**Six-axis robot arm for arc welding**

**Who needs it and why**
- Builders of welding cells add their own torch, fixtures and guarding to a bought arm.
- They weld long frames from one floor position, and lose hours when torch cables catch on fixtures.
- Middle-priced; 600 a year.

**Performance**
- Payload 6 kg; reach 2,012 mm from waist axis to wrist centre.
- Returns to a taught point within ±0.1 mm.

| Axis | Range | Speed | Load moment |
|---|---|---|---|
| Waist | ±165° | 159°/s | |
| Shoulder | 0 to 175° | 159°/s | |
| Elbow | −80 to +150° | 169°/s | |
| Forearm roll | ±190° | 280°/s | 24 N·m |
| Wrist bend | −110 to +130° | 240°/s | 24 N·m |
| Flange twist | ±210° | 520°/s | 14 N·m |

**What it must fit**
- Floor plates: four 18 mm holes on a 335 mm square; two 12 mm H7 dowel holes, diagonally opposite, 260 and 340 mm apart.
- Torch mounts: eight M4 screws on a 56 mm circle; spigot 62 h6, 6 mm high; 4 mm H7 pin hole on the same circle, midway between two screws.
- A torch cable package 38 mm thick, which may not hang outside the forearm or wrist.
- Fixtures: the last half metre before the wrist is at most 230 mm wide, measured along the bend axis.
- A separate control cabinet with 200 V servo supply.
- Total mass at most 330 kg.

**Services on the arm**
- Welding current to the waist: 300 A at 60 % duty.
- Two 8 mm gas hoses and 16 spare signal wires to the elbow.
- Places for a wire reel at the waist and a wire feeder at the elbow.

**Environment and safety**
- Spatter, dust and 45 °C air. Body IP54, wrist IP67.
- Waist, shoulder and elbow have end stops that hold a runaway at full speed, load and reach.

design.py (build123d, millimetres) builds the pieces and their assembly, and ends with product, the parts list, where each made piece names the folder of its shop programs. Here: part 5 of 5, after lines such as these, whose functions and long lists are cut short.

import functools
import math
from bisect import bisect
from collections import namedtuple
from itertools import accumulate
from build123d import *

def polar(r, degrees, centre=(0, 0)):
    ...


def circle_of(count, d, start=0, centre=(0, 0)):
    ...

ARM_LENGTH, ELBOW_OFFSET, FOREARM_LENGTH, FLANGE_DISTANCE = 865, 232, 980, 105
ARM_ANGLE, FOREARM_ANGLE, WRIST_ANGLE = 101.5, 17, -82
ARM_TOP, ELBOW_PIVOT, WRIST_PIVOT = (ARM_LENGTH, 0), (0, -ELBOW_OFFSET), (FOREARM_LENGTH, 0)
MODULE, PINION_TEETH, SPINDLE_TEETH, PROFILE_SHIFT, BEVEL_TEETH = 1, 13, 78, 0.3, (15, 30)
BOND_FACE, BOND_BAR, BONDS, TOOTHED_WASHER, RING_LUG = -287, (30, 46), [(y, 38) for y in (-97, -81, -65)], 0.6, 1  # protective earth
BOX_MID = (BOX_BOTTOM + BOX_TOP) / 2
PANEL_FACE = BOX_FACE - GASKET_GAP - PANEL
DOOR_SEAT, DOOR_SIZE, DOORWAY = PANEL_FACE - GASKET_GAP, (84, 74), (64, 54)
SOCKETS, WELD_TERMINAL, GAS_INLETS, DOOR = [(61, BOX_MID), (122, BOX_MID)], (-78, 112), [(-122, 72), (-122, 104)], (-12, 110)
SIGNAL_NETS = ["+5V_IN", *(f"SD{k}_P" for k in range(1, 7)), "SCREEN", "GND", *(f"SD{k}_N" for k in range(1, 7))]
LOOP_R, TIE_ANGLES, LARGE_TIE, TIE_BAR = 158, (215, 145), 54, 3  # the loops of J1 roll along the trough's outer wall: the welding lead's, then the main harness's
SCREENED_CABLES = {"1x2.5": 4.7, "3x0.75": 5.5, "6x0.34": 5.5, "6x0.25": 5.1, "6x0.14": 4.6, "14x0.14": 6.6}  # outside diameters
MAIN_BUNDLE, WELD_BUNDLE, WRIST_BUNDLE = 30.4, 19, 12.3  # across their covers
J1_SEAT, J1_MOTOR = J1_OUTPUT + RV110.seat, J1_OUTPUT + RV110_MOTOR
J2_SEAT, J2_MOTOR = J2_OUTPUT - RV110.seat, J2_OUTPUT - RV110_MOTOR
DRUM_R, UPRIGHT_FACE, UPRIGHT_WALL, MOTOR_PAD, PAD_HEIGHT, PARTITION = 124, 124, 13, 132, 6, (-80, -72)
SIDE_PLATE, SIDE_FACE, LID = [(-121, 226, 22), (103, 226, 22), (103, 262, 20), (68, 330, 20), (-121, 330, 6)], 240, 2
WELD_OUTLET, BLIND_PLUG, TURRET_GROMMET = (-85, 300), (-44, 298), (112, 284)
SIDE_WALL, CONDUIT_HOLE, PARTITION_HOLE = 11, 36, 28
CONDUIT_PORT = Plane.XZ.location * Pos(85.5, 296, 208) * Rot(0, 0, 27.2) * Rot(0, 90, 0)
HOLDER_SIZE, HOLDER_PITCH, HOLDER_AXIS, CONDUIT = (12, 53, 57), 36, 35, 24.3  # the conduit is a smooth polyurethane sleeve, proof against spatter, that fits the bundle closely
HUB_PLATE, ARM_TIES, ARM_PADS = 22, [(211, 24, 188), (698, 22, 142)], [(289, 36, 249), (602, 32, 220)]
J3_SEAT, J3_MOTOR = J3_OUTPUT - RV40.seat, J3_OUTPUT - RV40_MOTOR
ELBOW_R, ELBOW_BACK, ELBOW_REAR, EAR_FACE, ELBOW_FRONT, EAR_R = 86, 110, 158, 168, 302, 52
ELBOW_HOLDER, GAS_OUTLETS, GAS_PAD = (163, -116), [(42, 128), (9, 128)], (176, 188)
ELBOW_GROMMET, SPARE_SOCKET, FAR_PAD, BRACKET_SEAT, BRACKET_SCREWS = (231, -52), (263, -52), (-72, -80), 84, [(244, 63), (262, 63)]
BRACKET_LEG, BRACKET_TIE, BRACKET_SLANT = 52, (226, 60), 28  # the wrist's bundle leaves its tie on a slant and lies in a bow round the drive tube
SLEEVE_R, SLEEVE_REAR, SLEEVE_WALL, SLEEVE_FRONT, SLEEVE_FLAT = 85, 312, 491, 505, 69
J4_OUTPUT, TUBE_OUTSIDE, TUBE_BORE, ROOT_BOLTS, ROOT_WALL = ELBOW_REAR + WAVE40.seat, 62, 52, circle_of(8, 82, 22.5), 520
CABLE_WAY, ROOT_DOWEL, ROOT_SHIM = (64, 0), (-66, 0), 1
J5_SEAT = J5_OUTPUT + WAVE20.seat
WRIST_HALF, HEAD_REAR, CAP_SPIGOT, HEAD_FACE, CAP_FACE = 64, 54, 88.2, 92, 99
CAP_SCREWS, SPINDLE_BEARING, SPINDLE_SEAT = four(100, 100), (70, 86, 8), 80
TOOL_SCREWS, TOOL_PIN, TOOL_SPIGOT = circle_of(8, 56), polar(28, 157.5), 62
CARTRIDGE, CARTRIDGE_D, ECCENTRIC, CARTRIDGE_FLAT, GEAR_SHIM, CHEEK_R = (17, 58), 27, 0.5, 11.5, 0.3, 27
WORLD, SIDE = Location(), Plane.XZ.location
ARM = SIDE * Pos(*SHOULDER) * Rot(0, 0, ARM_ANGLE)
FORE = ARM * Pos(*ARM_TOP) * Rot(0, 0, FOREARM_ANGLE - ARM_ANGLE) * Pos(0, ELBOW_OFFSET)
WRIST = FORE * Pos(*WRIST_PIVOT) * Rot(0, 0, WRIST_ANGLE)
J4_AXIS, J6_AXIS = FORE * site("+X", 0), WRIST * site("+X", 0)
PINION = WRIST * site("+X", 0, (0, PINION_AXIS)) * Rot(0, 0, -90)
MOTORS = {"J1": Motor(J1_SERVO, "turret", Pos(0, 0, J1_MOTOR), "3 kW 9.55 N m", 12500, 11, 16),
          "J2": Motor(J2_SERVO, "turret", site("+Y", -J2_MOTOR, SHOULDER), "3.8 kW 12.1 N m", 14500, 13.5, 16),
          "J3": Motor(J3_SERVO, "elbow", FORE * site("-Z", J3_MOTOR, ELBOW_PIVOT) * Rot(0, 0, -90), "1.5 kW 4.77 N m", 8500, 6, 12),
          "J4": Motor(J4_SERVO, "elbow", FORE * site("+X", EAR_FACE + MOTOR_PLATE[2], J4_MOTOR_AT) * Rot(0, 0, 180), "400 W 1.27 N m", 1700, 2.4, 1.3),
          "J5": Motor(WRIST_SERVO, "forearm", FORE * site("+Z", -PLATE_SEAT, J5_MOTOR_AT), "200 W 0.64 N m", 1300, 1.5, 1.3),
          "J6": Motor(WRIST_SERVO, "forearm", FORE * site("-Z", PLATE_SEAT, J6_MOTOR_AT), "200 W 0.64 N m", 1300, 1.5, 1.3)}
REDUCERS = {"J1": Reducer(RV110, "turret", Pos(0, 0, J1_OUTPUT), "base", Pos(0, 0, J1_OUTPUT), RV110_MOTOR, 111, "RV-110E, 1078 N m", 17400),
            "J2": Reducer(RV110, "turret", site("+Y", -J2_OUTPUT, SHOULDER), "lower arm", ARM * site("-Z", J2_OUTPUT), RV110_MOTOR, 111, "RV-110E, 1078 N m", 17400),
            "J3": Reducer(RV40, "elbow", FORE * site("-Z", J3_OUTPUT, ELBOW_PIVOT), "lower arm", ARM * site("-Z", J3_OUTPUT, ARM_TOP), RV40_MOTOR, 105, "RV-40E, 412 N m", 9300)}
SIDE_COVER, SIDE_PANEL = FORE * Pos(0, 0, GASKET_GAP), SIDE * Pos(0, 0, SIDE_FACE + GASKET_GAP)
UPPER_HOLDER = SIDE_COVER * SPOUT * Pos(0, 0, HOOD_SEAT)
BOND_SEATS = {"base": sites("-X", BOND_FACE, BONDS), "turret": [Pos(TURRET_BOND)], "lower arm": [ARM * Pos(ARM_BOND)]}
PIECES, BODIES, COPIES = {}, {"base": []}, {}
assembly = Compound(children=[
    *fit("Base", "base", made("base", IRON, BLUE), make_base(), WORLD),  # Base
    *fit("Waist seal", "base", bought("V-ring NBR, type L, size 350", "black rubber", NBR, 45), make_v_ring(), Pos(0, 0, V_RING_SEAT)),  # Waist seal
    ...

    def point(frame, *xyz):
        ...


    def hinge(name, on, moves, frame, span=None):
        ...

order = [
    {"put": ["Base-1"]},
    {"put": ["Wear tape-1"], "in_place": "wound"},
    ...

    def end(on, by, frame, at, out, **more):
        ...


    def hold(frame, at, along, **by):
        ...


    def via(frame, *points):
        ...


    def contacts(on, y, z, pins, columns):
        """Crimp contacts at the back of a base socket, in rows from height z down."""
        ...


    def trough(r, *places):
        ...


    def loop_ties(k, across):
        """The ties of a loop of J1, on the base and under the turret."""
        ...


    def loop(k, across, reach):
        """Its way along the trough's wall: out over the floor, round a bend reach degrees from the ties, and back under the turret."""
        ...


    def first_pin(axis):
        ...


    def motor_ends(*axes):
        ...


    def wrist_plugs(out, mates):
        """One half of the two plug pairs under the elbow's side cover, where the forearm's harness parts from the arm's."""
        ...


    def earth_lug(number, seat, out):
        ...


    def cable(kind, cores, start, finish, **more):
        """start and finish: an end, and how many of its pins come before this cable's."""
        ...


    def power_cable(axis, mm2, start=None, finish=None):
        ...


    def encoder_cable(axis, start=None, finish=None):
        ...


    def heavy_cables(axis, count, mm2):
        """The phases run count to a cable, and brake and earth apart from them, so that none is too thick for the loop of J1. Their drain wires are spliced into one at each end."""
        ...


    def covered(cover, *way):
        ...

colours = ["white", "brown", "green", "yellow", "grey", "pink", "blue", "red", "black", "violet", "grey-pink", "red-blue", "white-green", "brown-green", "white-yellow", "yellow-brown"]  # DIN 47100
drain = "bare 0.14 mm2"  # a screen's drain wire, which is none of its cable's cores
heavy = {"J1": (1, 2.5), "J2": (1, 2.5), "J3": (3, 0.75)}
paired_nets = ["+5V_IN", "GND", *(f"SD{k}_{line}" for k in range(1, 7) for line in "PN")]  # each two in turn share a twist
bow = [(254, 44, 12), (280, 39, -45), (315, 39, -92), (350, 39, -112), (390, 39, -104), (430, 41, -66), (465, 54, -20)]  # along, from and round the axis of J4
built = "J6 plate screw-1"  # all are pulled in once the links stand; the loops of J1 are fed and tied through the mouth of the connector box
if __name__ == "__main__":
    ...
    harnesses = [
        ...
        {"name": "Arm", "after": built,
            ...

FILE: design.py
         "ends": {"power": contacts("Power socket-1", SOCKETS[0][0], BOX_MID + 32, range(1, 6 * len(MOTORS) + 1), 4),
                  **{f"{axis} board": {"board": "Encoder board-1", "ref": axis, "keyed": "axis label"} for axis in MOTORS},
                  **motor_ends("J1", "J2", "J3", "J4"), **wrist_plugs("-Y", "Forearm"),
                  **{f"base earth {k}": earth_lug(k, BOND_SEATS["base"][k - 1], "-Y") for k in (1, 2)},
                  "turret earth": earth_lug(4, BOND_SEATS["turret"][0], "-X"), "arm earth": earth_lug(5, BOND_SEATS["lower arm"][0], (-0.6, -1, 0)),
                  "spare in": contacts("Signal socket-1", SOCKETS[1][0], BOX_MID - 12, range(25, 41), 4),
                  "spare out": end("Spare signal socket-1", "spring", FORE, (*SPARE_SOCKET, FAR_PAD[1] + 9), "+Z",
                                   pins={str(k + 1): point(FORE, *p, FAR_PAD[1] + 9) for k, p in enumerate(circle_of(11, 13, 0, SPARE_SOCKET) + circle_of(5, 6, 0, SPARE_SOCKET))}),
                  **{f"gas in {k}": end(f"Gas inlet-{k}", "fitting", WORLD, (PANEL_FACE + 19, *p), "+X") for k, p in enumerate(GAS_INLETS, 1)},
                  **{f"gas out {k}": end(f"Gas outlet-{k}", "fitting", SIDE_COVER, (GAS_PAD[0] + 19, *p), "+X") for k, p in enumerate(GAS_OUTLETS, 1)}},
         "holds": {"encoders": hold(WORLD, (-195, -5, 52), (1, 0.7, -0.1)), **loop_ties(1, MAIN_BUNDLE),
                   "partition": hold(WORLD, (sum(PARTITION) / 2, *TURRET_GROMMET), "+X", by="Turret grommet-1"),
                   "grommet": hold(CONDUIT_PORT, (0, 0, -SIDE_WALL / 2), "+Z", by="Conduit grommet-1"),
                   **{f"arm {k}": hold(ARM, (x, y, z + TIE_BAR + CONDUIT / 2), "+X", tie=f"Conduit bar-{k}") for k, (x, y, z) in enumerate(ARM_TIES, 1)},
                   "upper holder": hold(UPPER_HOLDER, (0, 0, HOLDER_AXIS), "+X", by="Upper conduit holder-1"),
                   "elbow": hold(FORE, (*ELBOW_GROMMET, sum(FAR_PAD) / 2), "-Z", by="Elbow grommet-1")},
         "runs": [covered("ties", "power", 226, [-225, 45, 80], [-170, 52, 50], "base"),
                  ["spare in", 224, [-245, 105, 60], [-200, 70, 48], [-160, 65, 40], "base"],
                  *[[f"gas in {k}", 325, [-245, -100, z], [-190, -35, z - 10], [-160, 35, 0.3 * z + 25], "base"] for k, (_, z) in enumerate(GAS_INLETS, 1)],
                  *[[f"base earth {k}", length, [-265, y, 68], [-215, y + 37, 28], [-165, 30, 28], "base"] for k, length, (y, _) in zip((1, 2), (305, 290), BONDS)],
                  *[[f"{axis} board", length, "encoders"] for axis, length in zip(MOTORS, (110, 105, 105, 100, 105, 105))], ["encoders", 125, "base"],
                  covered("sleeve", "base", 850, *loop(1, MAIN_BUNDLE, 138), "turret"),
                  ["turret", 225, *trough(LOOP_R, (160, 182)), [-168, 25, 250], [-140, 4, 298], "turret earth"],
                  covered("tape", "turret", 305, [-152, 45, 182], [-162, 25, 225], [-155, 55, 272], [-118, 104, 284], "partition"),
                  ["partition", 155, "J1 motor"], ["partition", 190, [-25, 108, 330], "J1 encoder"],
                  covered("sleeve", "partition", 305, [-10, 140, 305], [42, 140, 400], "J2 motor"), ["partition", 295, [-25, 145, 315], [15, 172, 420], "J2 encoder"],
                  covered("sleeve", "turret", 515, *trough(152, (165, 175), (186, 210)), [-125, -85, 255], [-85, -155, 262], [-20, -195, 258], "grommet"),
                  covered("dark grey sleeve", "grommet", 560, [168, -220, 373], [205, -226, 467], [194, -223, 536], [132, -216, 641], "arm 1", 505, *via(ARM, (450, 38, 185)), "arm 2",
                          380, [-18, -165, 1343], [2, -165, 1444], "upper holder"),
                  ["arm 1", 110, *via(ARM, (185, 0, 205), (208, -20, 200)), "arm earth"],  # out of a sealed branch of the sleeve
                  *[["upper holder", length, *via(FORE, (235, -62, 136), (270, y / 2 - 12, 132), (240, y, 128)), f"gas out {k}"] for k, length, (y, _) in zip((1, 2), (270, 245), GAS_OUTLETS)],
                  covered("tape", "upper holder", 290, *via(FORE, (215, -66, 112), (231, -52, 70)), "elbow"),
                  ["upper holder", 280, *via(FORE, (220, -66, 122), (248, -56, 70)), "spare out"],
                  ["upper holder", 120, "wrist power"], ["upper holder", 120, "wrist signals"],
                  ["elbow", 255, *via(FORE, (190, -80, -128), (120, -125, -130)), "J3 motor"], ["elbow", 305, *via(FORE, (195, -80, -145), (115, -140, -175)), "J3 encoder"],
                  ["elbow", 175, *via(FORE, (250, -72, -150)), "J4 motor"], ["elbow", 200, *via(FORE, (255, -78, -140)), "J4 encoder"]],
         "wires": [*[["PE", f"base earth {k}.1", f"{link} earth.1", "2.5 mm2 ETFE flex green-yellow"] for k, link in ((1, "arm"), (2, "turret"))],
                   *[["PE", f"power.{first_pin(axis) + 4}", f"{axis} motor.4", f"{mm2} mm2 ETFE flex green-yellow"] for axis, (_, mm2) in heavy.items()]],
         "cables": [*[c for axis, size in heavy.items() for c in heavy_cables(axis, *size)], power_cable("J4", 0.34), encoder_cable("J4"),
                    *[c for k, axis in enumerate(("J5", "J6")) for c in (power_cable(axis, 0.25, finish=("wrist power", 6 * k)), encoder_cable(axis, finish=("wrist signals", 7 * k)))],
                    *[cable("8x0.14 ETFE robot cable", [(f"spare {first + k}", first + k, colour, 0.5) for k, colour in enumerate(colours[:8])], ("spare in", 24), ("spare out", 0)) for first in (1, 9)],
                    *[{"kind": "PU hose 8x5", "d": 8, "from": f"gas in {k}", "to": f"gas out {k}"} for k in (1, 2)]]},
        {"name": "Forearm", "after": built,
         "ends": {**wrist_plugs("+Y", "Arm"), **motor_ends("J5", "J6")},
         "holds": {"bracket": hold(FORE * Pos(BRACKET_TIE[0], BRACKET_LEG - WRIST_BUNDLE / 2, BRACKET_TIE[1]) * Rot(0, -BRACKET_SLANT, 0), (0, 0, 0), "-Z", tie="Cable bracket-1"),
                   "forearm": hold(FORE, (SLEEVE_FRONT - 5.5, *CABLE_WAY), "+X", by="Forearm cable grip-1")},
         "runs": [["wrist power", 120, "bracket"], ["wrist signals", 98, "bracket"],
                  covered("sleeve", "bracket", 397, *via(FORE, *[(x, *polar(r, a)) for x, r, a in bow]), "forearm"),
                  ["forearm", 135, "J5 motor"], ["forearm", 145, "J5 encoder"],
                  ["forearm", 255, *via(FORE, (570, 98, -15), (620, 108, -25), (660, 102, -42)), "J6 motor"], ["forearm", 280, *via(FORE, (570, 96, -25), (620, 103, -38), (660, 92, -45)), "J6 encoder"]],
         "cables": [c for k, axis in enumerate(("J5", "J6")) for c in (power_cable(axis, 0.25, ("wrist power", 6 * k)), encoder_cable(axis, ("wrist signals", 7 * k)))]},
        {"name": "Welding lead", "after": built,
         "ends": {"weld in": end("Welding terminal-1", "screw", WORLD, (PANEL_FACE + 26, *WELD_TERMINAL), "+X", amps=350, mm2=95),
                  "weld out": end("Welding outlet-1", "screw", SIDE_PANEL, (*WELD_OUTLET, LID - 26), "-Z", amps=350, mm2=95)},
         "holds": loop_ties(0, WELD_BUNDLE),
         "runs": [covered("sleeve", "weld in", 222, [-225, -62, 100], [-170, -58, 56], "base", 790, *loop(0, WELD_BUNDLE, 124), "turret",
                          320, *trough(LOOP_R, (203, 182), (200, 250)), [-115, -110, 302], "weld out")],
         # Three leads, in one ferrule at each end, share 230 A without end, which is 300 A at 60 % duty; they have their half of the trough to themselves
         "wires": [["WELD", "weld in.1", "weld out.1", "25 mm2 silicone flex black", 77]] * 3},
        {"name": "Controller signals", "after": "Board screw-1",
         "ends": {"socket": contacts("Signal socket-1", SOCKETS[1][0], BOX_MID + 36, range(1, len(SIGNAL_NETS) + 1), 4), "board": {"board": "Encoder board-1", "ref": "J7"}},
         "runs": [["socket", 255, [-250, 108, 130], [-232, 55, 142], [-235, 0, 100], "board"]],
         "cables": [{"kind": "14x0.14 screened twisted-pair cable with drain wire", "d": SCREENED_CABLES["14x0.14"], "from": "socket", "to": "board",
                     "cores": [[net, str(k + 1), str(SIGNAL_NETS.index(net) + 1), *((drain, 0) if net == "SCREEN" else (colours[k], 0.05 if "SD" in net else 0.6))]
                               for k, net in enumerate([*paired_nets, "SCREEN"])]}]},
        {"name": "Battery lead", "after": "Connector plate screw-1",
         "ends": {"pack": end("Encoder battery-1", "lead", WORLD, (DOOR_SEAT + 18, *DOOR), "+X"), "board": {"board": "Encoder board-1", "ref": "J8"}},
         "runs": [["pack", 140, "board"]],
         "wires": [["CELL", "pack.1", "board.1", "AWG26 red", 0.01], ["GND", "pack.2", "board.2", "AWG26 black", 0.01]]},
        {"name": "Earth", "after": built,
         "ends": {"socket": contacts("Power socket-1", SOCKETS[0][0], BOX_MID - 39, ["PE"], 1), "stud": earth_lug(3, BOND_SEATS["base"][2], "-Y")},
         "runs": [["socket", 190, [-262, 45, 62], [-262, -45, 72], "stud"]],
         "wires": [["PE", "socket.PE", "stud.1", "2.5 mm2 green-yellow"]]},
    ]

    elbow_angle = FOREARM_ANGLE - ARM_ANGLE + 90
    product = {
        "name": "Six-axis industrial robot arm with a hollow wrist, for arc welding",
        "yearly": 600,
        "pieces": PIECES,
        "bodies": BODIES,
        # The output faces of J1 to J3 get a film of flange sealant round each screw, which is not drawn
        "joins": [[a, b, "press"] for a, b in [
            ("J4 bearing inner ring-1", "Bearing hub-1"), ("Waist seal-1", "Base-1"), ("J5 bearing inner ring-1", "Trunnion-1"),
            ("J6 bearing inner ring-1", "Spindle-1"), ("Root dowel-1", "Sleeve-1"), ("Forearm cable grip-1", "Sleeve-1"), ("Guide tube seal-1", "Elbow rear cover-1"),
            ("Sealing cap-1", "Wrist housing-1"), ("Spindle rear seal-1", "Wrist housing-1"), ("Flange seal-1", "Wrist cap-1"), ("J5 seal-1", "Forearm-1"),
            ("Bevel wheel-1", "Pinion shaft-1"), ("Flange dowel-1", "Spindle-1"), ("Spur wheel-1", "Spindle-1"), ("Spur wheel dowel-1", "Spindle-1"),
            ("Bevel bearing outer ring-1", "Trunnion-1"), ("Pulley bearing outer ring-1", "Trunnion-1"), *[(c, "Bearing cartridge-1") for c in COPIES["Pinion bearing outer ring"]]]]
        + [["Wear tape-1", "Base-1", "glue"], ["Tube tape-1", "Drive tube-1", "glue"], ["Holder seal-1", "Upper conduit holder-1", "glue"]],
        "joints": [
            hinge("J1", "base", "turret", Pos(0, 0, J1_SEAT), (-165, 165)),
            hinge("J2", "turret", "lower arm", ARM * Pos(0, 0, J2_SEAT), (0 - ARM_ANGLE, 175 - ARM_ANGLE)),
            hinge("J3", "lower arm", "elbow", ARM * Pos(*ARM_TOP, J3_SEAT), (-80 - elbow_angle, 150 - elbow_angle)),
            hinge("J4", "elbow", "forearm", J4_AXIS * Pos(0, 0, J4_OUTPUT), (-190, 190)),
            hinge("J5", "forearm", "wrist", WRIST, (-110 - WRIST_ANGLE, 130 - WRIST_ANGLE)),
            hinge("J6", "wrist", "flange", J6_AXIS * Pos(0, 0, SPINDLE_SEAT), (-210, 210)),
            hinge("J4 input", "elbow", "J4 input", J4_AXIS * Pos(0, 0, ELBOW_REAR)),
            hinge("J5 input", "forearm", "J5 input", WRIST * Pos(0, 0, -J5_SEAT)),
            hinge("J6 pinion", "wrist", "J6 pinion", PINION * Pos(0, 0, CARTRIDGE[1])),
            hinge("J6 input", "wrist", "J6 input", WRIST * Pos(0, 0, J5_SEAT)),
            *[hinge(f"{axis} rotor", m.on, f"{axis} rotor", m.place) for axis, m in MOTORS.items()]],
        "couples": [
            *[{"follows": f"{axis} rotor", "drive": axis, "ratio": ratio, "between": [f"{axis} reducer input gear-1", f"{axis} reducer crankshaft-1"], "unit": True}
              for axis, ratio in (("J1", -REDUCERS["J1"].ratio), ("J2", -REDUCERS["J2"].ratio), ("J3", REDUCERS["J3"].ratio))],
            *[{"follows": f"{axis} input", "drive": axis, "ratio": -50, "between": [f"{axis} reducer wave generator-1", f"{axis} reducer flexspline-1"], "unit": True} for axis in ("J4", "J5")],
            {"follows": "J6 pinion", "drive": "J6", "ratio": -SPINDLE_TEETH / PINION_TEETH, "between": ["Pinion shaft-1", "Spur wheel-1"]},
            {"follows": "J6 input", "drive": "J6 pinion", "ratio": -BEVEL_TEETH[1] / BEVEL_TEETH[0], "between": ["Bevel pinion-1", "Bevel wheel-1"]},
            *[{"follows": f"{axis} rotor", "drive": f"{axis} input", "between": [wheel, f"{axis} input pulley-1"], "belt": f"{axis} belt-1"}
              for axis, wheel in (("J4", "J4 motor pulley-1"), ("J5", "Wrist motor pulley-1"), ("J6", "Wrist motor pulley-2"))]],
        # Motor torque x ratio x efficiency, capped by the reducer's rating; the peak of J6 is capped by the flanks of its spur gears
        "drives": [{"joint": axis, "by": [f"{axis} motor stator-1", f"{axis} motor rotor-1"], "rated": rated, "peak": peak, "speed": speed, "brake": True, **({"with": "J5"} if axis == "J6" else {})}
                   for axis, rated, peak, speed in (("J1", 850, 2500, 159), ("J2", 1070, 2690, 159), ("J3", 400, 1020, 169), ("J4", 55, 165, 280), ("J5", 33, 73, 240), ("J6", 17, 40, 520))],
        "tools": [{"on": "Tool flange-1", "at": point(WRIST, FLANGE_DISTANCE, 0, 0), "payload_kg": 6}],
        "tolerances": {"Tool flange": {"features": [{"at": [TOOL_SPIGOT / 2, 0, (CAP_FACE + FLANGE_DISTANCE) / 2], "size": "h6"}]}},
        "order": order,
        "harnesses": harnesses,
        "show": [{"move": {"J1": -35, "J2": -38, "J3": -8, "J4": 25, "J5": 25, "J6": -110}, "seconds": 1.6},
                 {"move": {"J1": -25, "J2": -46, "J3": -6, "J4": 20, "J5": 30, "J6": -100}, "seconds": 0.6},
                 {"move": {"J1": 25, "J2": -46, "J3": -6, "J4": -20, "J5": 30, "J6": 115}, "seconds": 2.4, "steady": True},
                 {"move": {"J1": 40, "J2": -15, "J3": 10, "J4": -90, "J5": 125, "J6": 60}, "seconds": 1.2},
                 {"move": {"J1": 0, "J2": 0, "J3": 0, "J4": 0, "J5": 0, "J6": 0}, "seconds": 1.2}],
        "stands": False,
        "mounted": ["Base-1"],
        "spec": {"grams": 291000, "volts": 200, "ip": 54, "ambient": 45, "mates": [["Base-1", "holes 335"], ["Tool flange-1", "PCD 56"]],
                 "loads": [{"joint": axis, "newton_metres": load} for axis, load in (("J4", 24), ("J5", 24), ("J6", 14))]},
    }
